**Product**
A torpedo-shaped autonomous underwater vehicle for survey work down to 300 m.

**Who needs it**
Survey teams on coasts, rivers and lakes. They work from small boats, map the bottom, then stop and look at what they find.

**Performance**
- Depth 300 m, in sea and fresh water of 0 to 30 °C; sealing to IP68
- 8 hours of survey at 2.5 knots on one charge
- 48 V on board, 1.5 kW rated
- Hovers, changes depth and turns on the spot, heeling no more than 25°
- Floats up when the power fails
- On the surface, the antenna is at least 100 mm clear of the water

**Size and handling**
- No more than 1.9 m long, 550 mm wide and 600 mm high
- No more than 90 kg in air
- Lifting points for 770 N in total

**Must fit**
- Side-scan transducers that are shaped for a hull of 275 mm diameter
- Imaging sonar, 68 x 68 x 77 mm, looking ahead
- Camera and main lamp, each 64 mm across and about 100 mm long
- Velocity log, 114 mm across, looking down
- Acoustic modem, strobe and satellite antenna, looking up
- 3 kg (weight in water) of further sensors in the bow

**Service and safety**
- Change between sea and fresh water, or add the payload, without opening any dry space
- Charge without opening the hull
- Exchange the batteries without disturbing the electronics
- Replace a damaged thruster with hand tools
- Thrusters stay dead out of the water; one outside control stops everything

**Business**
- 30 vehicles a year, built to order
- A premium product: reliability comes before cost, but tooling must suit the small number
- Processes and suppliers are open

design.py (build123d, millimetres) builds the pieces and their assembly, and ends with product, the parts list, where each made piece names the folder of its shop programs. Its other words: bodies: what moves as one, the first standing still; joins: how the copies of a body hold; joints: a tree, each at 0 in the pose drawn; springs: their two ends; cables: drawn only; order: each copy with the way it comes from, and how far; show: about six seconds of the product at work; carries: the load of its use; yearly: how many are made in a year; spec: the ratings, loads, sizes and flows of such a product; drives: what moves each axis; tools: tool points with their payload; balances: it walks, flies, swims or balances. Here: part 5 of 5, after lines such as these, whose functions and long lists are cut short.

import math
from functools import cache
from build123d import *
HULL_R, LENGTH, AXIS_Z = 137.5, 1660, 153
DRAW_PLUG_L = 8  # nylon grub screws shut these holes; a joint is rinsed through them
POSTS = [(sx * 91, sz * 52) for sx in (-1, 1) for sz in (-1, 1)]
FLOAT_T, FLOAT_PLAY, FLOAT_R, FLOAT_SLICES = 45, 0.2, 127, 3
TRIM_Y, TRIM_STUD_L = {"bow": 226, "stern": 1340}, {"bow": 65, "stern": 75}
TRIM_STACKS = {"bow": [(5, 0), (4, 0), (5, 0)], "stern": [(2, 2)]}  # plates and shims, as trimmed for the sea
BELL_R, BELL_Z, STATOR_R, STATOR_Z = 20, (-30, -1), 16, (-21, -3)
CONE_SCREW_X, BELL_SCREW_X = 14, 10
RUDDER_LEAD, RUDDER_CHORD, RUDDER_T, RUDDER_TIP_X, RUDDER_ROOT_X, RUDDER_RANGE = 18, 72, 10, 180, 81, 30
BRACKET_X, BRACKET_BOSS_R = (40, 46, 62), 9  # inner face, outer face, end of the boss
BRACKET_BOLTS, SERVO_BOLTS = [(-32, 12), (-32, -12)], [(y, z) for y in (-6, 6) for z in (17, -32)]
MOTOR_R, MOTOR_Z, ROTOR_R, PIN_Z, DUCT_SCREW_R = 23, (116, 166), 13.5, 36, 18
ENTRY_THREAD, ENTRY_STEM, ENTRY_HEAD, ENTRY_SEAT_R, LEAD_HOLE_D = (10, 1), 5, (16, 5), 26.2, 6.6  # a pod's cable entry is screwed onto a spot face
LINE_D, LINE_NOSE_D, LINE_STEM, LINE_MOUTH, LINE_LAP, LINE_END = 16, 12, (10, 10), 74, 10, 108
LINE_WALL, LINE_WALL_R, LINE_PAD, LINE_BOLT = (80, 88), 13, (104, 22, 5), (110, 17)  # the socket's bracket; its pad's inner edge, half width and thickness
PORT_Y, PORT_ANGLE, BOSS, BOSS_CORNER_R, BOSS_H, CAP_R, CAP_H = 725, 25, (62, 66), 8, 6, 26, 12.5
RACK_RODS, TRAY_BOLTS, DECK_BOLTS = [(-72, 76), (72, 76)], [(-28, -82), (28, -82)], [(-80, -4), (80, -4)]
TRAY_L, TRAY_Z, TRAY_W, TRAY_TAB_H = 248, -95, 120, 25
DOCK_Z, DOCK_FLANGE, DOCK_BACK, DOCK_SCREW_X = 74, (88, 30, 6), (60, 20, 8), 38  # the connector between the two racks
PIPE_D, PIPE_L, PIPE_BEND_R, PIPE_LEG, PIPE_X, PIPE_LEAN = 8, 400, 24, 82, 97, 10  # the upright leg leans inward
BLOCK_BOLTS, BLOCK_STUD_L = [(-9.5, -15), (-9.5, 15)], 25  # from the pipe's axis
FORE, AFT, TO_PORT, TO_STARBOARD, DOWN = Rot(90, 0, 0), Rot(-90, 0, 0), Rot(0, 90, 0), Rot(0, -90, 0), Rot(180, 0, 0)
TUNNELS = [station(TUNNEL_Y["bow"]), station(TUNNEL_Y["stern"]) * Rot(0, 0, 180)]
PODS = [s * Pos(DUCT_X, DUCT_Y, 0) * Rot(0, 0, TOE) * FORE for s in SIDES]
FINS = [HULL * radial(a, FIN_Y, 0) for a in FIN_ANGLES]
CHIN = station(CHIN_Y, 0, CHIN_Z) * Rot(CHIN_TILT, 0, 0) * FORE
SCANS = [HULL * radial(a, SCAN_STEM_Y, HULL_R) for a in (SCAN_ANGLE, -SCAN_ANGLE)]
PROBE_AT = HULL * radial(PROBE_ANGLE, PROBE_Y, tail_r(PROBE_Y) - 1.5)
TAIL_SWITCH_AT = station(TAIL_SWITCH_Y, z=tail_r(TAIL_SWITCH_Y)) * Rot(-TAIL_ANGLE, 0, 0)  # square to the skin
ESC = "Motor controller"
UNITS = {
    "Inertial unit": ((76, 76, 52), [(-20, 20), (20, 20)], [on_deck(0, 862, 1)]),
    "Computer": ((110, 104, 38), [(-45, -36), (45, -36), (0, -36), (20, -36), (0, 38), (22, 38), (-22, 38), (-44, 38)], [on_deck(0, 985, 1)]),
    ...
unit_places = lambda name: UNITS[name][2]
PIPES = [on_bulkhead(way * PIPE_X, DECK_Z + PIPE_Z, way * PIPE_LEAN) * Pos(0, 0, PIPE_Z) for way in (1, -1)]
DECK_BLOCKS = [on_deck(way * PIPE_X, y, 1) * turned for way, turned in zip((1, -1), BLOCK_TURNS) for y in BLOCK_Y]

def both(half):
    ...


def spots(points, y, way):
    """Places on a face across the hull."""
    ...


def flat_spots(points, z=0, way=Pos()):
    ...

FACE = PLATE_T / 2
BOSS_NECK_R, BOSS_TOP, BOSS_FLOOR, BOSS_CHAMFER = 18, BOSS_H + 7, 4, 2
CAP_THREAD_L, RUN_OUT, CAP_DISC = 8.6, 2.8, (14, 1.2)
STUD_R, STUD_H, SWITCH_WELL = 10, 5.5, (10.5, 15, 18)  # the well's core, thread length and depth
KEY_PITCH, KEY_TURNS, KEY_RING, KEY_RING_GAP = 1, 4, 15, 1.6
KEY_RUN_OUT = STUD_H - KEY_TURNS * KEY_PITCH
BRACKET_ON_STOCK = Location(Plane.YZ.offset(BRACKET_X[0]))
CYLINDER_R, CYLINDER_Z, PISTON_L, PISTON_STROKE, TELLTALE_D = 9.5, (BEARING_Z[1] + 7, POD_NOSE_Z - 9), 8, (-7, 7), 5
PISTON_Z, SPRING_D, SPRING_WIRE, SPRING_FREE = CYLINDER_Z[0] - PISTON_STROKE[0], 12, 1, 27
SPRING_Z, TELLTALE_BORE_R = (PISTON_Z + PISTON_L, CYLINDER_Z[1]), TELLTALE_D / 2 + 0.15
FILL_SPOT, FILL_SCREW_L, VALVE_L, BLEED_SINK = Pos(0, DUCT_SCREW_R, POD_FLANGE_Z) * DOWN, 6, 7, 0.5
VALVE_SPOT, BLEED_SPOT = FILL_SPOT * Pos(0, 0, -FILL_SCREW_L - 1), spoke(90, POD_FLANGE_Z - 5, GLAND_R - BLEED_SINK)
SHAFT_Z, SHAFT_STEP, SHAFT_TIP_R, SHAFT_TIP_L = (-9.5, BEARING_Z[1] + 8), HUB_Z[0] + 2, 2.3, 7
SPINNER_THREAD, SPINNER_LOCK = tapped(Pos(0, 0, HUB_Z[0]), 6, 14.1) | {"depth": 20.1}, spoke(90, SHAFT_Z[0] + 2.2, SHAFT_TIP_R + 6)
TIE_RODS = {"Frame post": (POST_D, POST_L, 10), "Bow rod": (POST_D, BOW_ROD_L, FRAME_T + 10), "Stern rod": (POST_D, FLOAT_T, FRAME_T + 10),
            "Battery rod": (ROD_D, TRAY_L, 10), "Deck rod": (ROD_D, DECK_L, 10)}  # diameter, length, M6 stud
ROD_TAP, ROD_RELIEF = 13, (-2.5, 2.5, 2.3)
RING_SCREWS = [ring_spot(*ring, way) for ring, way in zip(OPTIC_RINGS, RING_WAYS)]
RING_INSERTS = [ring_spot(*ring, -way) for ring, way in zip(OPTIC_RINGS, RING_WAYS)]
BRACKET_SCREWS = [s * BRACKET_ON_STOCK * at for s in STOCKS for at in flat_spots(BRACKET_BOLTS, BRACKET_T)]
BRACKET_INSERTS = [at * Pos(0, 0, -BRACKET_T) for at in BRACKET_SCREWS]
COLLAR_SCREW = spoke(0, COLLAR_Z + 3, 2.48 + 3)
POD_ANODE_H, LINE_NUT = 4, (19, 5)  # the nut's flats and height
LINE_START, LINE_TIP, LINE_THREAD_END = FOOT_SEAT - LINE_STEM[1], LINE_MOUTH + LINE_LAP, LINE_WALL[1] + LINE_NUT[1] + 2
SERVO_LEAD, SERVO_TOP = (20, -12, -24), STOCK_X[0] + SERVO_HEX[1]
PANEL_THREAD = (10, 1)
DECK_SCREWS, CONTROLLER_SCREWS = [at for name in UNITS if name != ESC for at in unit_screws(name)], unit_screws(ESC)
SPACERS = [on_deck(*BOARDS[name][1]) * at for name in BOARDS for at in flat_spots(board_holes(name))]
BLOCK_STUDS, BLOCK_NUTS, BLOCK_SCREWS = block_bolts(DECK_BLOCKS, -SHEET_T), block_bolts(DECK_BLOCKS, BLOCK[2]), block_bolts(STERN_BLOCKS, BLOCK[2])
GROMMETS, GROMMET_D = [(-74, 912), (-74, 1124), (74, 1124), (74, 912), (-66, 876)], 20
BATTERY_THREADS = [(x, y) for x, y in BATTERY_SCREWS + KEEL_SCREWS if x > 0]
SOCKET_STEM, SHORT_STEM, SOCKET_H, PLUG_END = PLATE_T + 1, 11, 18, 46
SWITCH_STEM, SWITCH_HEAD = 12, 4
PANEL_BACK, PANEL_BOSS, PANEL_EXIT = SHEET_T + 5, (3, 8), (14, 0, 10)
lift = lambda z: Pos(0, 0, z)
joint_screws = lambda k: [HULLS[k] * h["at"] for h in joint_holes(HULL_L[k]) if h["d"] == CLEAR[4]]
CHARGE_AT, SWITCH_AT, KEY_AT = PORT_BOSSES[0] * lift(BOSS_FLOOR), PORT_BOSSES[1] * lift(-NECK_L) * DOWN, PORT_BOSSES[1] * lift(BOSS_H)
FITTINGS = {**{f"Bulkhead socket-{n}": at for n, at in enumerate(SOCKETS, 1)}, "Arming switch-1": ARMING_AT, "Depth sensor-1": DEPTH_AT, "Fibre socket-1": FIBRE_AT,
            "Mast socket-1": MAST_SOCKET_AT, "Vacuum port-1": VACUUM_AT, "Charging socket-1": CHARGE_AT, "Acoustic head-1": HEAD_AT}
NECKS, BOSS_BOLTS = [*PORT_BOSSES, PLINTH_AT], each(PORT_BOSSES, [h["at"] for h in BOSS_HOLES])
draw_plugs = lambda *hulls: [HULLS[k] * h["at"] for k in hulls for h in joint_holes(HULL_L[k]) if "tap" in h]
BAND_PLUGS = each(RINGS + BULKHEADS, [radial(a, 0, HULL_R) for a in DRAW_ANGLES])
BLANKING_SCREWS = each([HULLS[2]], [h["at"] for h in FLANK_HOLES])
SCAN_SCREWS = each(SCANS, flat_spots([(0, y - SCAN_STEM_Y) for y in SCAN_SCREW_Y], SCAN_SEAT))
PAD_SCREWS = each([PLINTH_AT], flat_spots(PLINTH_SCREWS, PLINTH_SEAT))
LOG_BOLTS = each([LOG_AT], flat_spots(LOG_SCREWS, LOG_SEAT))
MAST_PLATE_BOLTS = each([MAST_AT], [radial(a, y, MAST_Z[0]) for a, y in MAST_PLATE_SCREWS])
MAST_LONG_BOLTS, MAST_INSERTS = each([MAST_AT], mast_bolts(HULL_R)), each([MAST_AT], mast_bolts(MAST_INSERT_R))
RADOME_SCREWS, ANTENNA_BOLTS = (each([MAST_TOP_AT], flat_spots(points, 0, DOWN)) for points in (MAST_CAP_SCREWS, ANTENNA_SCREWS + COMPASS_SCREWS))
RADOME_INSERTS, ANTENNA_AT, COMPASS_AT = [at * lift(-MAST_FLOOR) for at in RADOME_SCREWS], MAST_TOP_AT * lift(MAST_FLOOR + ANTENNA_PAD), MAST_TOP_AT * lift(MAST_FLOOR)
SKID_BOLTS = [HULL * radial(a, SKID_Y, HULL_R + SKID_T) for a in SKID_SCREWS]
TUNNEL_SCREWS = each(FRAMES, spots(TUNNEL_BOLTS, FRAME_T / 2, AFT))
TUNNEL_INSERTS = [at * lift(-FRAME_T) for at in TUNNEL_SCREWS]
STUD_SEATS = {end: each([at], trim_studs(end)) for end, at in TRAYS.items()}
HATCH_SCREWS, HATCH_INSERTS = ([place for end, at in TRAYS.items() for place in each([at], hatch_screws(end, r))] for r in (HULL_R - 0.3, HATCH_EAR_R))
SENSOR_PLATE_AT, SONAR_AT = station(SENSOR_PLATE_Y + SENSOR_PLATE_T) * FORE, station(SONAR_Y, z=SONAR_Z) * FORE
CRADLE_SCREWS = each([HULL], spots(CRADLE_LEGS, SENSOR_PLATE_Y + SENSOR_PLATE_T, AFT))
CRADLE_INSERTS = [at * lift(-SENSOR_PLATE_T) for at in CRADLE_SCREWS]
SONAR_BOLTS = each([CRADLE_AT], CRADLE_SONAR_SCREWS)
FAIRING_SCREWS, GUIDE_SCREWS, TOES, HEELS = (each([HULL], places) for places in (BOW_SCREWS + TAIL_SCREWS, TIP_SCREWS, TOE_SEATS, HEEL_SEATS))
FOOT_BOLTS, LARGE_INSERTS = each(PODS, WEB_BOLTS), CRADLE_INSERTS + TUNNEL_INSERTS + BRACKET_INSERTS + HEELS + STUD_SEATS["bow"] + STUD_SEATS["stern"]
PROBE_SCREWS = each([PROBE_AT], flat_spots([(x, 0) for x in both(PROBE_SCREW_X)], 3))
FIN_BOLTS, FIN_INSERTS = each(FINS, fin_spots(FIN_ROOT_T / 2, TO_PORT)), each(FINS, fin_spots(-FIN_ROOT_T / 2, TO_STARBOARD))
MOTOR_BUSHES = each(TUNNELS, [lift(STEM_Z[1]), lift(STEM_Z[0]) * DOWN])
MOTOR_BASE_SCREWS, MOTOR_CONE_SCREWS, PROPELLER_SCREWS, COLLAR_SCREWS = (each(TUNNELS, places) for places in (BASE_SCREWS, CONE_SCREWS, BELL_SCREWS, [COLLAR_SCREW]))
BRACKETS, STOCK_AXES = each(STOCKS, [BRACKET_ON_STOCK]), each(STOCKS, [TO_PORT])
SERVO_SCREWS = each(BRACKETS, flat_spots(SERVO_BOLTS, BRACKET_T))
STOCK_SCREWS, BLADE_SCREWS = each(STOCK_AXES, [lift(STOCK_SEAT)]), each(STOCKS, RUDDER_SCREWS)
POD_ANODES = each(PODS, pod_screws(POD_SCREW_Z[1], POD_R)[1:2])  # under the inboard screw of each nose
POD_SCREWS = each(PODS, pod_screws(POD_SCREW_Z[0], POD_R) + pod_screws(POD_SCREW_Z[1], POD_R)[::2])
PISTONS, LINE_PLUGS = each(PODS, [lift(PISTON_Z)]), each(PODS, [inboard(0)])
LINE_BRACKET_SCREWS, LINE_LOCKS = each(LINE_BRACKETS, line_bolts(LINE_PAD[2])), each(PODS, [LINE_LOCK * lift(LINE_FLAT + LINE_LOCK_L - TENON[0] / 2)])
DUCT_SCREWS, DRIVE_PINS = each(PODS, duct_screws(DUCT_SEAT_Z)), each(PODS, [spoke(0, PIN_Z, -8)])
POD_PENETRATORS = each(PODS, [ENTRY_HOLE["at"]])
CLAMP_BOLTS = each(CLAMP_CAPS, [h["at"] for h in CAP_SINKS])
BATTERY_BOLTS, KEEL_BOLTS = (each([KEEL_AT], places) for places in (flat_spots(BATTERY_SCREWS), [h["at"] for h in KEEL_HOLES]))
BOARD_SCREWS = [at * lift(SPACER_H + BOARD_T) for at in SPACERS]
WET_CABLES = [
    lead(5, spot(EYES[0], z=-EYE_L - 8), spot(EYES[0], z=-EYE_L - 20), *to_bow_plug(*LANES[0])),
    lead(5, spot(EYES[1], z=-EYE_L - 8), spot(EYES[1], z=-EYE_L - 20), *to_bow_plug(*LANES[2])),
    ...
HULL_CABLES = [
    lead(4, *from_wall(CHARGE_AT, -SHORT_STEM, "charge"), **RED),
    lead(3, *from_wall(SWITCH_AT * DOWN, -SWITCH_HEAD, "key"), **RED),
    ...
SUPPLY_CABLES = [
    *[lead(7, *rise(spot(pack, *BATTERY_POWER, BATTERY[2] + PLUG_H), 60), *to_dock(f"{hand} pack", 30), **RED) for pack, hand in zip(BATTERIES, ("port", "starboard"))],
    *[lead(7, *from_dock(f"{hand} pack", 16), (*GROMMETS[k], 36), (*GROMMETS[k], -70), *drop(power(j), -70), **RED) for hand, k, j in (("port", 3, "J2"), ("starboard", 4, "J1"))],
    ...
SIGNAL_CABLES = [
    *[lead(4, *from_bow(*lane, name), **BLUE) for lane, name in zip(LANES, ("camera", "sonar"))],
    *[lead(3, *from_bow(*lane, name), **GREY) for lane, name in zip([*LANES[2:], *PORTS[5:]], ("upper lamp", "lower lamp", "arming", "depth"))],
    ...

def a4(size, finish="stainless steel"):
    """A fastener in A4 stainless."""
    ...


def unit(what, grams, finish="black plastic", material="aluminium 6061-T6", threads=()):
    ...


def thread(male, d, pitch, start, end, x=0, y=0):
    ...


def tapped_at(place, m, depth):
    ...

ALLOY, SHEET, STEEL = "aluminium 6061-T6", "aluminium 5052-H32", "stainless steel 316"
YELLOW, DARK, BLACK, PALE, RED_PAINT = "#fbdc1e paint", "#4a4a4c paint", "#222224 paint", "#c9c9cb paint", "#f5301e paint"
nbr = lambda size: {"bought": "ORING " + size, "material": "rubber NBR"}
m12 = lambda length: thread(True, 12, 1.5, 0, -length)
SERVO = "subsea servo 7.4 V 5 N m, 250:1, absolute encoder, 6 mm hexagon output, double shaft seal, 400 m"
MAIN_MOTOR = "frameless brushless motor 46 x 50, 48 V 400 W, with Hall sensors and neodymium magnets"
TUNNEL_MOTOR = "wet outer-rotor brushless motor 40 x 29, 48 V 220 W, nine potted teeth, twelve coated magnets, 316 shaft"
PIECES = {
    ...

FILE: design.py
    "Line socket": unit("keyed wet blind-mate panel socket M16 with floating insert and moulded lead, 8 poles 15 A", 12, material="acetal (POM)",
                        threads=[thread(True, LINE_D, 1, LINE_WALL[0], LINE_THREAD_END)]),
    "Socket nut": unit("nylon panel nut M16 x 1", 0.6, material="PA6", threads=[thread(False, LINE_D, 1, 0, LINE_NUT[1])]),
    "Panel socket": unit("keyed panel socket M10, 6 poles 5 A, with tails", 6, "nickel", "brass C360", [thread(True, *PANEL_THREAD, 0, -PANEL_BACK), thread(True, 8, 1, *PANEL_BOSS)]),
    "Panel plug": unit("keyed angled plug with locking ring, 6 poles 5 A", 4, material="PA6", threads=[thread(False, 8, 1, *PANEL_BOSS)]),
    "Pod penetrator": unit("potted cable penetrator M10 x 1 for a 6 mm lead", 8, "stainless steel", STEEL, [thread(True, *ENTRY_THREAD, 0, -ENTRY_STEM)]),
    "Charging socket": unit("sealed charging connector M12 55 V 10 A", 26, "stainless steel", STEEL, [m12(SHORT_STEM)]),
    "Stop switch": unit("two-pole magnetic key switch M12, normally open, 60 V 1 A", 14, "stainless steel", STEEL, [m12(SWITCH_STEM)]),
    "Pod anode": unit("zinc button anode 16 x 4", 5, "zinc", "zinc"),
    "Anode": unit("zinc anode disc 40 x 14", 105, "zinc", "zinc"),
    "Battery": unit("lithium-ion battery pack in a hard case, 48 V 20 Ah 13S6P, with protection board, enable input, fuse and thermistor", 4300, "#2a55a8 plastic", "PC-ABS V0", [thread(False, 5, 0.8, 0, 11, x, y) for x, y in BATTERY_THREADS]),
    "Inertial unit": unit("inertial navigation unit 12 V 5 W", 480, "#c96a1e paint"), "Computer": unit("fanless mission computer 12 V 20 W with storage and side-scan receiver", 520, BLACK),
    "Ethernet switch": unit("Ethernet switch 24 V 3 W with power to its ports and a fibre port", 110, DARK), "Contactor": unit("contactor 48 V 60 A with precharge, coil 24 V 2 W", 160, material="PBT-GF30 V0"),
    "Converter 12 V": unit("isolated DC-DC converter 48 V to 12 V 60 W", 85, "aluminium"), "Converter 24 V": unit("isolated DC-DC converter 48 V to 24 V 100 W", 85, "aluminium"),
    "Converter 7 V": unit("isolated DC-DC converter 48 V to 7.4 V 50 W", 85, "aluminium"), "Motor controller": unit("brushless motor controller 48 V 20 A, CAN", 70, "#a02820 paint"),
    **{name: unit("floating blind-mate drawer connector, " + half + ", 4 poles 60 A, 3 poles 15 A, 40 signal poles", grams, material="PBT-GF30 V0",
                  threads=[thread(False, 4, 0.7, 0, DOCK_FLANGE[2], x) for x in both(DOCK_SCREW_X)]) for name, half, grams in (("Dock plug", "plug", 90), ("Dock socket", "socket", 85))},
    "Spacer": a4("STANDOFF M3x12"), "Key magnet": {"bought": "MAGNET 8x2", "finish": "black paint"}, "Mount sleeve": unit("spacer sleeve 6.4 x 10 x 10", 3.7, "stainless steel", STEEL),
    "Grommet": unit("rubber grommet 20 x 14 for 3 mm sheet", 1.2, "black rubber", "rubber EPDM"),
    "Heat pipe": unit(f"heat pipe {PIPE_D} x {PIPE_L}, sintered wick, nickel plated, one bend R{PIPE_BEND_R}", 52, "nickel", "copper"),
    "Block stud": a4(f"STUD M3x{BLOCK_STUD_L}"), "Block nut": a4("ISO10511 M3"), "Block screw": a4("ISO4762 M3x20"),

    # The motors are sold as kits, so stator and rotor are fitted in steps of their own.
    "Main stator": unit(MAIN_MOTOR, 330, "copper", "electrical steel M270-35A"),
    "Main rotor": unit(MAIN_MOTOR, 180, "steel", "mild steel S235"),
    "Tunnel stator": unit(TUNNEL_MOTOR, 70, "#2f6b3a plastic", "electrical steel M270-35A"),
    "Tunnel rotor": unit(TUNNEL_MOTOR, 90, "steel", STEEL, [thread(False, 3, 0.5, BELL_Z[0], BELL_Z[0] + 4.8, x) for x in both(BELL_SCREW_X)]),
    "Motor bush": unit("flanged polymer plain bearing 5 x 7 x 7", 0.3, "#e6e2d0 plastic", "acetal (POM)"), "Stock bush": unit("flanged polymer plain bearing 10 x 12 x 20", 1.2, "#e6e2d0 plastic", "acetal (POM)"),
    "Shaft collar": unit("shaft collar DIN 705 A 5", 2.6, "stainless steel", STEEL, [tapped_at(COLLAR_SCREW * lift(-0.5), 3, 2.5)]),
    "Shaft seal": unit("duo shaft seal 8 x 18 x 7 for 1 bar, two lips back to back, each with a stainless spring", 2, "black rubber", "rubber FKM"),
    "Seal circlip": unit("internal circlip DIN 472 18 x 1", 0.7, "stainless steel", STEEL) | {"flexible": True},
    "Compensator spring": unit(f"compression spring, wire {SPRING_WIRE}, {SPRING_D} outside, {SPRING_FREE} free, 1.1 N/mm", 1.7, "stainless steel", STEEL),
    "Wave washer": unit("wave spring washer 17 x 21.6 for a 608 bearing, 1.8 free, 20 N at 0.8", 0.3, "steel", "spring steel"),
    "Bearing inner ring": {"bought": "BEARING 608"}, "Bearing outer ring": {"bought": "BEARING 608"},
    "Servo case": unit(SERVO, 105, BLACK, threads=[tapped_at(BRACKET_ON_STOCK * at, 3, 5) for at in flat_spots(SERVO_BOLTS)]),
    "Servo output": unit(SERVO, 7, "stainless steel", STEEL, [thread(False, 3, 0.5, SERVO_TOP, SERVO_TOP - 7)]),

    "Hull seal": nbr("244x3.5"), "Stem seal": nbr("14x2"), "Strobe seal": nbr("14x2"), "Boss seal": nbr("24x2"), "Cap seal": nbr("36x2"), "Side-scan seal": nbr("9.5x1.5"), "Pod seal": nbr("44x2"),
    "Log seal": nbr("33x2"), "Log face seal": nbr("40x2"), "Neck seal": nbr("17x2"), "Key ring": nbr("15x2"), "Entry seal": nbr("10x1.5"), "Piston seal": nbr("15x2"),
    "Alignment pin": a4("ISO2338 5x50"), "Drive pin": a4("ISO2338 3x16"), "Disc nut": a4("ISO7040 M5"), "Trim nut": a4("ISO7040 M5"),
    **{f"{end.title()} stud": a4(f"ROD M5x{length}") for end, length in TRIM_STUD_L.items()},
    "Small insert": a4("INSERT M3x4"), "Insert": a4("INSERT M4x6"), "Mast insert": a4("INSERT M4x6"), "Tray insert": a4("INSERT M4x5"), "Large insert": a4("INSERT M5x8"),
    **{name: unit(f"nylon grub screw M6 x {DRAW_PLUG_L}", 0.2, finish, "PA6", [thread(True, 6, 1, 0, -DRAW_PLUG_L)])
       for name, finish in (("Hull plug", "#fbdc1e plastic"), ("Dark hull plug", "#4a4a4c plastic"), ("Band plug", "#c9c9cb plastic"))},
    # Pilots, seal bores, grooves and butt faces are hard anodised, and go together with silicone grease. Only threads, countersinks and anode seats
    # stay bare. Wetted screws in aluminium go in with a conductive zinc paste, which fills these, and so bond hulls, rings, frames and pods to
    # the anodes: under 1 ohm from each. The other screws in metal take a medium thread locker.
    "Hull screw": a4("ISO10642 M4x16", YELLOW), "Dark hull screw": a4("ISO10642 M4x16", DARK), "Fairing screw": a4("ISO10642 M4x16", YELLOW), "Tray screw": a4("ISO10642 M4x8", YELLOW),
    "Blanking screw": a4("ISO10642 M3x6", BLACK), "Boss screw": a4("ISO10642 M4x12"),
    "Side-scan screw": a4("ISO4762 M4x20"), "Plinth screw": a4("ISO4762 M4x16"), "Log screw": a4("ISO4762 M4x10"), "Belly screw": a4("ISO7380 M4x8", BLACK),
    "Mast plate screw": a4("ISO10642 M4x10", BLACK), "Mast screw": a4("ISO10642 M4x35"), "Mast cap screw": a4("ISO4762 M4x10"), "Antenna screw": a4("ISO4762 M3x10"),
    "Anode screw": a4("ISO4762 M6x16"), "Loop screw": a4("ISO4762 M8x40"), "Controller screw": a4("ISO4762 M3x8"), "Battery screw": a4("ISO4762 M5x12"), "Keel screw": a4("ISO10642 M5x25"),
    "Rack screw": a4("ISO4762 M5x12"), "Disc screw": a4("ISO4762 M5x14"), "Dock screw": a4("ISO4762 M4x8"), "Rod screw": a4("ISO4762 M6x12"), "Deck screw": a4("ISO4762 M3x6"), "Board screw": a4("ISO4762 M3x6"),
    "Float washer": unit("large washer ISO 7093 M6", 2.8, "stainless steel", STEEL), "Float screw": a4("ISO4762 M6x12"),
    "Cradle screw": a4("ISO4762 M5x12"), "Sonar screw": a4("ISO4762 M4x25"), "Ring screw": a4("ISO4762 M4x16"),
    "Probe screw": a4("TAPPING 2.9x9.5", BLACK), "Guide screw": a4("ISO4762 M3x16"), "Fin screw": a4("ISO10642 M3x14"), "Tunnel screw": a4("ISO10642 M5x25"),
    "Collar screw": a4("ISO4026 M3x3"), "Spinner screw": a4("ISO4026 M3x6"),
    "Propeller screw": a4("ISO4762 M3x6"), "Motor screw": a4("TAPPING 2.9x13"), "Bracket screw": a4("ISO10642 M5x16"), "Rudder screw": a4("ISO10642 M3x16"),
    "Servo screw": a4("ISO10642 M3x10"), "Stock screw": a4("ISO4762 M3x30"), "Clamp screw": a4("ISO10642 M3x10", BLACK),
    "Toe screw": a4("ISO7380 M6x25", BLACK), "Heel screw": a4("ISO7380 M5x16", BLACK), "Web screw": a4("ISO10642 M4x20", BLACK),
    "Plug screw": a4("ISO4026 M3x4"), "Socket screw": a4("ISO4762 M4x12"),
    "Pod screw": a4("ISO10642 M3x8", BLACK), "Duct screw": a4("ISO4762 M3x12"), "Pod anode screw": a4("ISO10642 M3x12"),
    "Fill screw": unit("sealing button head screw M5 x 6, with an O-ring under its head", 1.8, "stainless steel", STEEL, [thread(True, 5, 0.8, 0, -FILL_SCREW_L)]),
    "Bleed screw": unit("sealing countersunk screw M3 x 6, with an O-ring under its head", 0.5, "stainless steel", STEEL, [thread(True, 3, 0.5, -2, -6)]),
    "Fill valve": unit("screw-in ball check valve M5 with thread sealant, for oil, opens at 0.3 bar", 0.8, "stainless steel", STEEL, [thread(True, 5, 0.8, 0, -VALVE_L)]),
}
# Threads between two made pieces
BOSS_THREAD = thread(True, 36, 1, BOSS_TOP, BOSS_H + 1.5)
CAP_THREAD, SHAFT_THREAD = thread(False, 36, 1, RUN_OUT, CAP_THREAD_L), thread(True, 6, 1, SHAFT_Z[0] + SHAFT_TIP_L, SHAFT_STEP - 1.5)
STUD_THREAD, KEY_THREAD = thread(True, 2 * STUD_R, KEY_PITCH, BOSS_H + STUD_H, BOSS_H + KEY_RUN_OUT), thread(False, 2 * STUD_R, KEY_PITCH, KEY_RUN_OUT, STUD_H)
for name, threads in {
        "Key boss": [STUD_THREAD], "Key": [KEY_THREAD], "Port boss": [BOSS_THREAD], "Port cap": [CAP_THREAD], "Propeller shaft": [SHAFT_THREAD], "Spinner": [tapped_at(SPINNER_THREAD["at"], 6, SPINNER_THREAD["tap_depth"])],
        "Bulkhead": [tapped_at(at, 6, 11.5) for at in spots(POSTS, -FACE, FORE) + spots(RACK_RODS, FACE, AFT)],
        **{name: [thread(True, 6, 1, -stud, ROD_RELIEF[0]), thread(False, 6, 1, length, length - ROD_TAP)] for name, (_, length, stud) in TIE_RODS.items()}}.items():
    PIECES[name]["threads"] = threads


# ======== Order of assembly
def copies(name, first, last=None):
    return [f"{name}-{k}" for k in range(first, (last or first) + 1)]


def axis_of(place, way=1):
    return [round(way * v, 5) + 0.0 for v in Plane(place).z_dir]


def put(names, way=None, travel=40):
    """One step; way is a vector."""
    names = [names] if isinstance(names, str) else names
    return {"put": names, **({"from": axis_of(way) if isinstance(way, Location) else list(way), "travel": travel} if way is not None else {})}


def steer(names, *moves):
    """One step whose way is several straight moves, from its place outward."""
    return {"put": names, "path": [list(move) for move in moves]}


def drive_in(name, places, first=1, last=None, travel=30, skip=0):
    """Steps that bring copies in along their own axes, those that are parallel together; skip counts the copies before these places."""
    ways = {}
    for k in range(first, (last or len(places)) + 1):
        ways.setdefault(tuple(axis_of(places[k - 1])), []).append(f"{name}-{k + skip}")
    return [put(names, way, travel) for way, names in ways.items()]


def aside(name, steps, way, travel):
    """Built aside as a group, then brought in."""
    return [{"group": name, "steps": steps}, put("@" + name, way, travel)]


UP, BELOW, AHEAD, ASTERN = (0, 0, 1), (0, 0, -1), (0, -1, 0), (0, 1, 0)
OUTWARD = (AHEAD, ASTERN)  # from the bow and the stern bulkhead


def ring_steps(k):
    return aside(f"ring {k + 1}", [put(f"Coupling ring-{k + 1}"), put(f"Alignment pin-{k + 1}", OUTWARD[k], 60), *[
        put(f"Hull seal-{4 * k + n}", way, 30) for n, way in ((1, ASTERN), (2, ASTERN), (3, AHEAD), (4, AHEAD))]], OUTWARD[k], 50)


def fitting_steps(*names):
    """Each fitting takes its O-ring in the hand, and is then screwed in."""
    with_ring = lambda name: [put(name), put(f"Stem seal-{list(FITTINGS).index(name) + 1}", axis_of(FITTINGS[name], -1), 25)]
    return [step for name in names for step in aside(name.lower().replace("-", " "), with_ring(name), FITTINGS[name], 40)]


def neck_steps(name, k, *more):
    below = axis_of(NECKS[k], -1)
    return aside(name.lower(), [put(f"{name}-1"), put(f"Boss seal-{k + 1}", below, 15), put(f"Neck seal-{k + 1}", below, 10), *more], NECKS[k], 30)


def scan_steps(k):
    n = k + 1
    return [*aside(f"side-scan {n}", [put(f"Side-scan bar-{n}"), put(f"Side-scan seal-{n}", axis_of(SCANS[k], -1), 15)], SCANS[k], 30), *drive_in("Side-scan screw", SCAN_SCREWS, 2 * k + 1, 2 * n)]


SHOULDER_STEPS = [
    *neck_steps("Port boss", 0), *neck_steps("Key boss", 1, put("Stop switch-1", SWITCH_AT, 25)), *drive_in("Boss screw", BOSS_BOLTS),
    *fitting_steps("Charging socket-1", "Vacuum port-1"), put("Cap seal-1", CHARGE_AT), put("Port cap-1", CHARGE_AT), *scan_steps(0), *scan_steps(1)]
MAST_STEPS = aside("mast", [
    put("Mast stem-1"), *drive_in("Mast insert", MAST_INSERTS), put("Water switch-2", ASTERN), put(["Antenna-1", "Compass-1"], UP), *drive_in("Antenna screw", ANTENNA_BOLTS, travel=15),
    *aside("mast cap", [put("Mast cap-1"), *drive_in("Mast insert", RADOME_INSERTS, skip=len(MAST_INSERTS))], UP, 40),
    steer(copies("Mast cap screw", 1, 3), (0, 0, -20), (-40, 0, -20)), steer(copies("Mast cap screw", 4, 6), (0, 0, -20), (40, 0, -20)),
    put("Mast foot-1", BELOW), put("Water switch-1", AHEAD), put("Mast plate-1", BELOW), *drive_in("Mast screw", MAST_LONG_BOLTS, travel=50)], UP, 60)


def bulkhead_steps(k):
    inward = OUTWARD[1 - k]
    fittings = (copies("Bulkhead socket", 1, 5) + ["Arming switch-1", "Depth sensor-1"], copies("Bulkhead socket", 6, 11) + ["Fibre socket-1"])[k]
    return [put(f"Bulkhead-{k + 1}"), put(f"Alignment pin-{k + 3}", inward, 60), put(f"Hull seal-{9 + 2 * k}", inward, 30), put(f"Hull seal-{10 + 2 * k}", inward, 30), *fitting_steps(*fittings)]


def rack_end_steps(k):
    inward, pair = OUTWARD[1 - k], (2 * k + 1, 2 * k + 2)
    disc = [put(f"Rack disc-{k + 1}"), put(("Dock plug-1", "Dock socket-1")[k], inward), put(copies("Dock screw", *pair), OUTWARD[k]), put(copies("Panel socket", *DISC_PANELS[k]), inward)]
    return [put(copies(("Battery rod", "Deck rod")[k], 1, 2), inward), *aside(f"rack disc {k + 1}", disc, inward, 40),
            put(copies("Disc nut", *pair), UP, 60), put(copies("Disc screw", *pair) + copies("Rod screw", *pair), inward)]


DISC_PANELS = ((1, 5), (6, 8))
BATTERY_RACK = [
    *bulkhead_steps(0), put("Battery tray-1", ASTERN, 50), steer(copies("Rack screw", 1, 2), (0, 50, 0), (0, 50, 70)),
    steer(copies("Battery", 1, 2), (0, 0, TRAY_TAB_H), (0, 260, TRAY_TAB_H)), *drive_in("Battery screw", BATTERY_BOLTS, travel=15),
    put("Keel bar-1", BELOW), *drive_in("Keel screw", KEEL_BOLTS), *rack_end_steps(0)]
unit_steps = lambda name: put(copies(name, 1, len(unit_places(name))), unit_places(name)[0])


def pipe_steps(k):
    """A pipe takes its three blocks on the bench, and is lowered with them over the deck's studs."""
    n = k + 1
    blocks = [put(f"Heat block-{2 * n}", AHEAD, 180), put(f"Heat block-{2 * n - 1}", AHEAD, 80), put(f"Heat block-{len(DECK_BLOCKS) + n}", PIPES[k] * AFT, 70)]
    return aside(f"heat pipe {n}", [put(f"Heat pipe-{n}"), *blocks], UP, 40)


DECK_RACK = [
    *bulkhead_steps(1), unit_steps(ESC), *drive_in("Controller screw", CONTROLLER_SCREWS), *aside("deck", [
        put("Deck-1"), *drive_in("Spacer", [at * DOWN for at in SPACERS]), *drive_in("Block stud", [at * DOWN for at in BLOCK_STUDS]),
        put(copies("Grommet", 1, len(GROMMETS)), UP), put("Panel socket-9", BELOW), put("Power board-1", BELOW), put("Control board-1", UP),
        *drive_in("Board screw", BOARD_SCREWS), *[unit_steps(name) for name in UNITS if name != ESC], *drive_in("Deck screw", DECK_SCREWS, travel=60),
        *pipe_steps(0), *pipe_steps(1), *drive_in("Block nut", BLOCK_NUTS)], AHEAD, 50),
    steer(copies("Rack screw", 3, 4), (0, -50, 0), (0, -50, 160)), *drive_in("Block screw", BLOCK_SCREWS), *rack_end_steps(1)]


def tunnel_steps(k):
    n = k + 1
    motor = [put(f"Motor base-{n}"), *aside(f"bearing tube {n}", [put(f"Bearing tube-{n}"), *drive_in("Motor bush", MOTOR_BUSHES, 2 * k + 1, 2 * k + 1)], UP, 45),
             put(f"Tunnel stator-{n}", BELOW), put(f"Motor bush-{2 * n}", BELOW), put(f"Tunnel rotor-{n}", BELOW, 60), put(f"Shaft collar-{n}", UP), *drive_in("Collar screw", COLLAR_SCREWS, n, n),
             put(f"Tunnel propeller-{n}", BELOW), *drive_in("Propeller screw", PROPELLER_SCREWS, 2 * n - 1, 2 * n), put(f"Motor cone-{n}", UP), *drive_in("Motor screw", MOTOR_CONE_SCREWS, 2 * n - 1, 2 * n)]
    return [put(("Bow tunnel-1", "Stern tunnel-1")[k]), *drive_in("Large insert", TUNNEL_INSERTS, 4 * k + 1, 4 * k + 4, skip=4), *aside(f"tunnel motor {n}", motor, UP, 180),
            *drive_in("Motor screw", MOTOR_BASE_SCREWS, 4 * k + 1, 4 * k + 4, travel=20, skip=4), put(("Bow frame ring-1", "Frame ring-1")[k], OUTWARD[1 - k]), *drive_in("Tunnel screw", TUNNEL_SCREWS, 4 * k + 1, 4 * k + 4)]

def servo_steps(k):
    n, at = k + 1, BRACKETS[k]
    servo = [put(f"Servo bracket-{n}"), put(f"Stock bush-{n}", axis_of(at, -1)), put([f"Servo case-{n}", f"Servo output-{n}"], axis_of(at, -1)), *drive_in("Servo screw", SERVO_SCREWS, 4 * k + 1, 4 * n)]
    return [*drive_in("Large insert", BRACKET_INSERTS, 2 * k + 1, 2 * n, skip=12), *aside(f"servo {n}", servo, at, 50), *drive_in("Bracket screw", BRACKET_SCREWS, 2 * k + 1, 2 * n)]


def wet_face_steps(k):
    n, out = k + 1, OUTWARD[k]
    return [put(f"Anode-{n}", out), put(f"Anode screw-{n}", out), put(("Bow loop-1", "Stern loop-1")[k], out),
            put(copies("Loop screw", 2 * n - 1, 2 * n), out, 50), put(copies("Frame post", 4 * k + 1, 4 * n), out), put(copies("Bulkhead cheek", 2 * n - 1, 2 * n), out, 60)]


def plug_steps(k):
    """The plugs are reached from above and below, between the cheeks, with frames and floats in place."""
    back, first = (-12, 12)[k], (1, 6)[k]
    upper, lower, middle = (first, first + 2), (first + 1, first + 3), ((5,), (11, 10))[k]
    plugs = lambda numbers: [f"Cable plug-{n}" for n in numbers]
    ways = [(plugs(upper), 110), (plugs(lower), -110), *[([plug], -180) for plug in plugs(middle) + ["Fibre plug-1"] * k]]
    return [steer(names, (0, back, 0), (0, 0, z)) for names, z in ways]


def tray_steps(k):
    """A tray is loaded on the bench, and screwed into the closed fairing from below."""
    end, ahead = ("bow", "stern")[k], TRIM_STACKS["bow"] * k
    count = lambda stacks, column: sum(stack[column] for stack in stacks)
    layers = [f"{name}-{count(ahead, column) + n + 1}" for column, name in enumerate(("Trim weight", "Trim shim")) for n in range(count(TRIM_STACKS[end], column))]
    seats, before = STUD_SEATS[end], 2 * len(ahead)
    tray = [put(f"{end.title()} trim tray-1"), *drive_in("Large insert", seats, skip=20 + before), *drive_in(f"{end.title()} stud", seats),
            *[put(layer, UP, 75) for layer in layers], *drive_in("Trim nut", seats, travel=60, skip=before)]
    return [*aside(f"{end} trim", tray, BELOW, 100), *drive_in("Tray screw", HATCH_SCREWS, 4 * k + 1, 4 * k + 4, travel=15)]


def lip_steps(name, run):
    """From inside the fairing."""
    return [steer([f"{name}-{n}"], (0, 0, way * 50), (0, run, way * 50)) for n, way in ((1, -1), (2, 1))]


SENSOR_HEAD = [
    put("Sensor cradle-1"), *drive_in("Large insert", CRADLE_INSERTS), *drive_in("Insert", RING_INSERTS, travel=10), put("Sonar-1", AHEAD), *drive_in("Sonar screw", SONAR_BOLTS, travel=80),
    put(["Camera-1", "Camera dome-1"], AHEAD, 50), put("Upper lamp-1", AHEAD, 50), put("Lower lamp-1", CHIN, 60), *drive_in("Ring screw", RING_SCREWS, travel=20),
    *aside("sensor plate", [put("Sensor plate-1"), put("Nose float-1", AHEAD)], ASTERN, 60), *drive_in("Cradle screw", CRADLE_SCREWS)]
BOW_STEPS = [
    *wet_face_steps(0), *aside("bow frame", tunnel_steps(0), AHEAD, 60), put(copies("Bow rod", 1, 4), AHEAD), *[put(copies("Float cheek", 1 + 2 * k, 2 + 2 * k), AHEAD, 280) for k in range(FLOAT_SLICES)],
    *[put(f"Float disc-{k + 1}", AHEAD, 150) for k in range(FLOAT_SLICES)], *aside("sensor head", SENSOR_HEAD, AHEAD, 40), put(copies("Rod screw", 5, 8), AHEAD, 60), *plug_steps(0),
    *aside("bow fairing", [put("Bow fairing-1"), *lip_steps("Bow lip", 240), *drive_in("Tray insert", HATCH_INSERTS, 1, 4)], AHEAD, 520), *drive_in("Fairing screw", FAIRING_SCREWS, 1, 6), *tray_steps(0)]


def fin_steps(k):
    n = k + 1
    return [*aside(f"fin root {n}", [put(f"Fin root-{n}"), *drive_in("Small insert", FIN_INSERTS, 3 * k + 1, 3 * n)], FINS[k], 40), put(f"Fin-{n}", FINS[k]), *drive_in("Fin screw", FIN_BOLTS, 3 * k + 1, 3 * n, travel=15)]


TAIL_CONE = [put("Tail cone-1"), *lip_steps("Stern lip", -260), *drive_in("Large insert", HEELS, skip=16), *drive_in("Tray insert", HATCH_INSERTS, 5, 8),
             *aside("tip", [put("Fibre guide-1"), put("Tether socket-1", AHEAD)], AHEAD, 380), *drive_in("Guide screw", GUIDE_SCREWS), put("Tip cap-1", ASTERN),
             put("Probe-1", PROBE_AT), *drive_in("Probe screw", PROBE_SCREWS), put("Tail switch-1", TAIL_SWITCH_AT, 20), *[step for k in range(4) for step in fin_steps(k)]]


def thruster_steps(k):
    """The foot is screwed to the hull first, with nothing in front of it. The thruster is built, charged, clamped in its mount and given its plug
    on the bench. Pushed into the foot, it mates its own connector, and it comes off again by its two web screws."""
    n, pod, back, outboard = k + 1, PODS[k], axis_of(PODS[k], -1), PODS[k] * TO_PORT
    bearing = lambda b: [f"Bearing inner ring-{b}", f"Bearing outer ring-{b}"]
    rotor = [put(f"Propeller shaft-{n}"), put(f"Main rotor-{n}", pod, 70), put(bearing(2 * n - 1), back, 100), put(bearing(2 * n), pod)]
    piston = [put(f"Compensator piston-{n}"), put(f"Piston seal-{n}", back, 10)]
    nose = [put(f"Pod nose-{n}"), put(f"Pod seal-{2 * n}", back, 15), put(f"Compensator spring-{n}", back, 45), *aside(f"piston {n}", piston, back, 35)]
    thruster = [
        put(f"Pod tube-{n}"), put(f"Main stator-{n}", pod, 90),
        *aside(f"cable entry {n}", [put(f"Pod penetrator-{n}"), put(f"Entry seal-{n}", outboard, 15)], POD_PENETRATORS[k], 20),
        *aside(f"pod tail {n}", [put(f"Pod tail-{n}"), put(f"Pod seal-{2 * n - 1}", pod, 15), put(f"Shaft seal-{n}", back), put(f"Seal circlip-{n}", back, 15),
                                 put(f"Wave washer-{n}", pod)], back, 30), *aside(f"rotor {n}", rotor, pod, 200),
        *aside(f"pod nose {n}", nose, pod, 30), *drive_in("Pod screw", POD_SCREWS, 5 * k + 1, 5 * n, travel=15), put(f"Pod anode-{n}", POD_ANODES[k], 15), put(f"Pod anode screw-{n}", POD_ANODES[k], 15),
        put(f"Fill valve-{n}", back, 40), put(f"Bleed screw-{n}", pod * BLEED_SPOT, 20), put(f"Fill screw-{n}", back, 30),
        put(f"Drive pin-{n}", outboard, 20), put(f"Duct-{n}", back, 70), *drive_in("Duct screw", DUCT_SCREWS, 3 * k + 1, 3 * n, travel=70),
        put(("Port propeller-1", "Starboard propeller-1")[k], back, 50), put(f"Spinner-{n}", back), put(f"Spinner screw-{n}", pod * SPINNER_LOCK, 20),
        put(f"Thruster mount-{n}", LINE_PLUGS[k]), put(f"Clamp cap-{n}", outboard), *drive_in("Clamp screw", CLAMP_BOLTS, 4 * k + 1, 4 * n, travel=15),
        put(f"Line plug-{n}", LINE_PLUGS[k], 20), put(f"Plug screw-{n}", LINE_LOCKS[k], 15)]
    pair = (2 * k + 1, 2 * n)
    return [*drive_in("Mount sleeve", TOES, *pair), put(f"Mount foot-{n}", STOCK_AXES[k], 30), *drive_in("Toe screw", TOES, *pair), *drive_in("Heel screw", HEELS, *pair),
            *aside(f"thruster {n}", thruster, outboard, 60), *drive_in("Web screw", FOOT_BOLTS, *pair)]


def rudder_steps(k):
    n, at = k + 1, STOCK_AXES[k]
    return [put(f"Rudder stock-{n}", at, 60), put(f"Stock screw-{n}", at, 80), put(f"Rudder-{n}", at, 50), *drive_in("Rudder screw", BLADE_SCREWS, 2 * k + 1, 2 * n, travel=20)]


def stern_float_steps(k):
    """The thruster's socket goes onto the frame ring first, and the floats slide over it."""
    n, at = k + 1, LINE_PLUGS[k]
    socket = [put(f"Socket bracket-{n}"), put(f"Line socket-{n}", axis_of(at, -1)), put(f"Socket nut-{n}", at, 25)]
    return [*aside(f"line socket {n}", socket, ASTERN, 40), *drive_in("Socket screw", LINE_BRACKET_SCREWS, 2 * k + 1, 2 * n),
            {"group": f"stern float {n}", "steps": [put(f"Stern float-{n}"), put(f"Tail float-{n}", ASTERN), put(f"Tip float-{n}", ASTERN)]},
            steer([f"@stern float {n}"], (0, FLOAT_T + 0.5, 0), ((80, -80)[k], FLOAT_T + 0.5, 0))]


STERN_STEPS = [
    *wet_face_steps(1), *aside("stern frame", [*tunnel_steps(1), *servo_steps(0), *servo_steps(1)], ASTERN, 60), put(copies("Stern rod", 1, 4), ASTERN),
    *stern_float_steps(0), *stern_float_steps(1), put(copies("Float washer", 1, 4), ASTERN, 100), put(copies("Float screw", 1, 4), ASTERN, 100), *plug_steps(1),
    *aside("tail cone", TAIL_CONE, ASTERN, 320), *drive_in("Fairing screw", FAIRING_SCREWS, 7, 10, travel=20), *[step for k in (0, 1) for step in rudder_steps(k) + thruster_steps(k)], *tray_steps(1)]
YELLOW_SCREWS = joint_screws(0) + joint_screws(2)
NAVIGATION_SECTION = [
    put("Navigation hull-1"), *neck_steps("Plinth", 2), *drive_in("Plinth screw", PAD_SCREWS), *fitting_steps("Acoustic head-1"),
    *aside("strobe", [put(["Strobe-1", "Strobe lens-1"]), put("Strobe seal-1", BELOW, 15)], UP, 40),
    *aside("velocity log", [put("Velocity log-1"), put("Log face seal-1", UP, 25), put("Log seal-1", UP, 25)], BELOW, 40),
    *drive_in("Log screw", LOG_BOLTS), put("Leak probe-2", UP), *ring_steps(0), *ring_steps(1), *drive_in("Dark hull screw", joint_screws(1))]
BATTERY_SECTION = [put("Battery hull-1"), put("Leak probe-1", UP), *SHOULDER_STEPS, *aside("battery rack", BATTERY_RACK, AHEAD, 350), *drive_in("Hull screw", YELLOW_SCREWS, 1, 6),
                   put(copies("Panel plug", *DISC_PANELS[0]), ASTERN)]
# A hull's own leads hang out of its open end while the rack slides past them, and are then plugged in at that end. The battery section docks last.
ORDER = [
    put("Control hull-1"), put("Leak probe-3", UP), *drive_in("Blanking screw", BLANKING_SCREWS), *fitting_steps("Mast socket-1"), put("Cable plug-12", UP),
    *MAST_STEPS, *drive_in("Mast plate screw", MAST_PLATE_BOLTS, travel=15), put("Belly plate-1", BELOW), *drive_in("Belly screw", SKID_BOLTS),
    *aside("electronics rack", DECK_RACK, ASTERN, 540), *drive_in("Hull screw", YELLOW_SCREWS, 19, 24), put("Panel plug-9", BELOW),
    *aside("navigation section", NAVIGATION_SECTION, AHEAD, 360), *drive_in("Hull screw", YELLOW_SCREWS, 13, 18), put(copies("Panel plug", *DISC_PANELS[1]), AHEAD, 70),
    *aside("battery section", BATTERY_SECTION, AHEAD, 70), *drive_in("Hull screw", YELLOW_SCREWS, 7, 12),
    *drive_in("Hull plug", draw_plugs(0, 2)), *drive_in("Dark hull plug", draw_plugs(1)), *drive_in("Band plug", BAND_PLUGS), *BOW_STEPS, *STERN_STEPS,
    *aside("key", [put("Key-1"), put(["Key magnet-1", "Key ring-1"], axis_of(KEY_AT, -1))], KEY_AT, 20)]

# ======== Axes
HANDS, ENDS = ("port", "starboard"), ("bow", "stern")
MAIN_TORQUE, MAIN_RPM, TUNNEL_TORQUE, TUNNEL_RPM, SERVO_TORQUE, SERVO_SPEED = (1.0, 1.5), 3000, (0.4, 0.6), 3500, (3, 5), 60
hinge = lambda name, place, **more: {"name": name, "type": "hinge", "on": "hull", "moves": name, "at": list(place.position), "axis": axis_of(place), **more}
drive = lambda joint, fixed, moving, n, torque, speed: {"joint": joint, "by": [f"{fixed}-{n}", f"{moving}-{n}"], "rated": torque[0], "peak": torque[1], "speed": speed, "brake": False}
bond = lambda a, b, how, pairs=((1, 1), (2, 2)): [[f"{a}-{m}", f"{b}-{n}", how] for m, n in pairs]
pressed_in = lambda name, *hosts: [[f"{name}-{n}", host, "press"] for n, host in enumerate((host for host, count in hosts for _ in range(count)), 1)]
TWO_EACH = ((1, 1), (2, 1), (3, 2), (4, 2))
slide = lambda name, place, span, **more: hinge(name, place, range=span, **more) | {"type": "slide"}
under_way = lambda port, starboard, bow, stern, dive: {"port propeller": port, "starboard propeller": -starboard, "bow tunnel rotor": bow, "stern tunnel rotor": stern, "port rudder": dive, "starboard rudder": -dive}

product = {
    "name": "Modular 300 m autonomous underwater vehicle",
    "yearly": 30,
    "pieces": PIECES,
    "bodies": {
        "hull": ["Navigation hull-1"],
        **{f"{end} tunnel rotor": [f"Tunnel rotor-{n}", f"Shaft collar-{n}", f"Collar screw-{n}", f"Tunnel propeller-{n}", *copies("Propeller screw", 2 * n - 1, 2 * n)] for n, end in enumerate(ENDS, 1)},
        **{f"{hand} propeller": [f"Propeller shaft-{n}", f"Main rotor-{n}", *copies("Bearing inner ring", 2 * n - 1, 2 * n), f"Drive pin-{n}", f"{hand.title()} propeller-1", f"Spinner-{n}", f"Spinner screw-{n}"]
           for n, hand in enumerate(HANDS, 1)},
        **{f"{hand} rudder": [f"Rudder stock-{n}", f"Servo output-{n}", f"Stock screw-{n}", f"Rudder-{n}", *copies("Rudder screw", 2 * n - 1, 2 * n)] for n, hand in enumerate(HANDS, 1)},
        **{f"{hand} compensator": [f"Compensator piston-{n}", f"Piston seal-{n}"] for n, hand in enumerate(HANDS, 1)},
        "key": ["Key-1", "Key magnet-1", "Key ring-1"],
    },
    "joins": [
        *bond("Alignment pin", "Coupling ring", "press"), *bond("Alignment pin", "Bulkhead", "press", ((3, 1), (4, 2))),
        *[[f"Leak probe-{n}", f"{hull} hull-1", "glue"] for n, hull in enumerate(("Battery", "Navigation", "Control"), 1)], ["Water switch-1", "Mast foot-1", "glue"], ["Water switch-2", "Mast stem-1", "glue"], ["Tail switch-1", "Tail cone-1", "glue"],
        *[[optic, "Sensor cradle-1", "clamp"] for optic in ("Camera-1", "Upper lamp-1", "Lower lamp-1")],
        *bond("Bow lip", "Bow fairing", "glue", ((1, 1), (2, 1))), *bond("Stern lip", "Tail cone", "glue", ((1, 1), (2, 1))),
        *bond("Bearing tube", "Motor base", "glue"), *bond("Tunnel stator", "Bearing tube", "glue"), *bond("Motor bush", "Bearing tube", "press", TWO_EACH),
        *bond("Stock bush", "Servo bracket", "press"), *bond("Drive pin", "Propeller shaft", "press"),
        *bond("Main stator", "Pod tube", "glue"), *bond("Main rotor", "Propeller shaft", "glue"), *bond("Thruster mount", "Pod tube", "clamp"), *bond("Clamp cap", "Pod tube", "clamp"),
        *bond("Bearing inner ring", "Propeller shaft", "press", TWO_EACH), *bond("Shaft seal", "Pod tail", "press"), ["Key magnet-1", "Key-1", "press"],
        *bond("Tail float", "Stern float", "glue"), *bond("Tip float", "Tail float", "glue"), ["Nose float-1", "Sensor plate-1", "glue"],
        # The heat pipes are bonded with a slow heat-conducting epoxy, which sets once the deck and all blocks are bolted tight.
        *bond("Heat block", "Heat pipe", "glue", (*TWO_EACH, (5, 1), (6, 2))), *pressed_in("Block stud", ("Deck-1", len(BLOCK_STUDS))),
        *pressed_in("Tray insert", ("Bow fairing-1", 4), ("Tail cone-1", 4)),
        *pressed_in("Spacer", ("Deck-1", len(SPACERS))), *pressed_in("Mast insert", ("Mast stem-1", 4), ("Mast cap-1", 6)), *pressed_in("Insert", ("Sensor cradle-1", 3)),
        *pressed_in("Large insert", ("Sensor cradle-1", 4), ("Bow tunnel-1", 4), ("Stern tunnel-1", 8), ("Tail cone-1", 4), ("Bow trim tray-1", 6), ("Stern trim tray-1", 2)),
        *pressed_in("Small insert", *[(root, 3) for root in copies("Fin root", 1, 4)]),
    ],
    "joints": [
        *[hinge(f"{end} tunnel rotor", at) for end, at in zip(ENDS, TUNNELS)],
        *[hinge(f"{hand} propeller", at * lift(sum(MOTOR_Z) / 2)) for hand, at in zip(HANDS, PODS)],
        *[hinge(f"{hand} rudder", at * lift(BRACKET_X[2] - 7), range=[-RUDDER_RANGE, RUDDER_RANGE]) for hand, at in zip(HANDS, STOCK_AXES)],  # the controller's limits
        *[slide(f"{hand} compensator", at, list(PISTON_STROKE), holds_by="load") for hand, at in zip(HANDS, PISTONS)],
        hinge("key", KEY_AT, range=[0, 360 * KEY_TURNS], pitch=KEY_PITCH, comes_out=True, holds_by=["Key ring-1", "Key boss-1"]) | {"type": "screw"},
    ],
    "springs": [{"copy": f"Compensator spring-{n}", "from": [f"{hand} compensator", list((at * lift(SPRING_Z[0])).position)], "to": ["hull", list((at * lift(SPRING_Z[1])).position)]}
                for n, (hand, at) in enumerate(zip(HANDS, PODS), 1)],
    "drives": [
        *[drive(f"{end} tunnel rotor", "Tunnel stator", "Tunnel rotor", n, TUNNEL_TORQUE, 6 * TUNNEL_RPM) for n, end in enumerate(ENDS, 1)],
        *[drive(f"{hand} propeller", "Main stator", "Main rotor", n, MAIN_TORQUE, 6 * MAIN_RPM) for n, hand in enumerate(HANDS, 1)],
        *[drive(f"{hand} rudder", "Servo case", "Servo output", n, SERVO_TORQUE, SERVO_SPEED) for n, hand in enumerate(HANDS, 1)],
    ],
    "tools": [{"on": "Sonar-1", "at": list(SONAR_AT.position), "payload_kg": 3}],
    # It swims: 71.3 kg and 70.5 litres, level and 0.9 kg light in the sea, its centre of gravity 15 under that of buoyancy: 10.2 N m right it. A turn on the
    # spot at rated torque heels it 11 degrees, 14 with the payload, and 19 with the payload at the surface. A plate weighs 0.27 kg in water: with 1 plate
    # and 7 shims in the bow's rear stack, 5 plates in each other, and the stern tray empty, it lies level in fresh water. Ashore it lies in a cradle, which is no part of it.
    "balances": True,
    # 48 V, 33 A peak: both batteries through the dock to the power board, by 6 mm2 leads; charged through the socket under the port cap.
    # Thruster bus, 48 V 29 A: through the contactor and four 15 A fuses to the motor controllers; they feed the main motors (9.5 A each, with
    #   Hall sensors) and the tunnel motors (5 A each) through the bulkhead sockets, and take their orders over CAN from the control board.
    # 24 V 4 A, converter: Ethernet switch (which powers sonar and camera) and control board (lamps, contactor coil, its own 5 V and 3.3 V).
    # 12 V 5 A, converter: computer, which powers and reads inertial unit, velocity log, acoustic head, side-scan bars and antenna. The antenna
    #   module reads the compass, 0.3 m from the nearest power lead, and two water switches. The one on the mast's foot stays wet afloat, and tells the
    #   computer that the vehicle is launched; the one in the cap tells it that the antenna is out of the water.
    # 7.4 V 6 A, converter: through the control board to both rudder servos, with their pulses.
    # 5 V 0.1 A, control board: depth sensor and tail probe; 3.3 V: the three leak probes, side by side. The strobe has its own cell.
    # On and stop: the magnet in the screw-on key on the starboard shoulder closes the stop switch. One pole enables both batteries; the other feeds
    #   the contactor's coil, in series with arming switch, tail switch and the supervisor's transistor. Without the key all is dead, and out of the water the
    #   thrusters are: the arming switch, on the bow bulkhead, lies 90 under the waterline when the vehicle floats,
    #   and the tail switch 70. The tail switch reaches the control board through the probe's plug and socket.
    # A lead of several cores is drawn as one cable. The blue fibre runs from the Ethernet switch through the optical socket to the one under the tip's
    #   cap, where a tether is screwed on for runs that are watched from the surface.
    "cables": WET_CABLES + HULL_CABLES + SUPPLY_CABLES + SIGNAL_CABLES,
    "order": ORDER,
    "show": [
        {"move": under_way(0, 0, 1080, 1080, 0), "seconds": 1, "steady": True},
        {"move": under_way(1080, 1080, 1440, 1440, 25), "seconds": 1.3, "steady": True},
        {"move": under_way(2520, 1440, 1440, 1440, 0), "seconds": 1.2, "steady": True},
        {"move": under_way(3600, 2520, 720, 1800, -25), "seconds": 1.3, "steady": True},
        {"move": under_way(4320, 3240, 0, 1080, 0), "seconds": 1.2, "steady": True},
    ],
    "carries": [{"on": ["Bow loop-1", "Stern loop-1"], "newtons": 770, "way": [0, 0, 1]}],
    "spec": {"size": [None, LENGTH, None], "grams": 78000,
             "volts": 48, "watts": 1500, "ip": 68, "run_hours": 8},
}
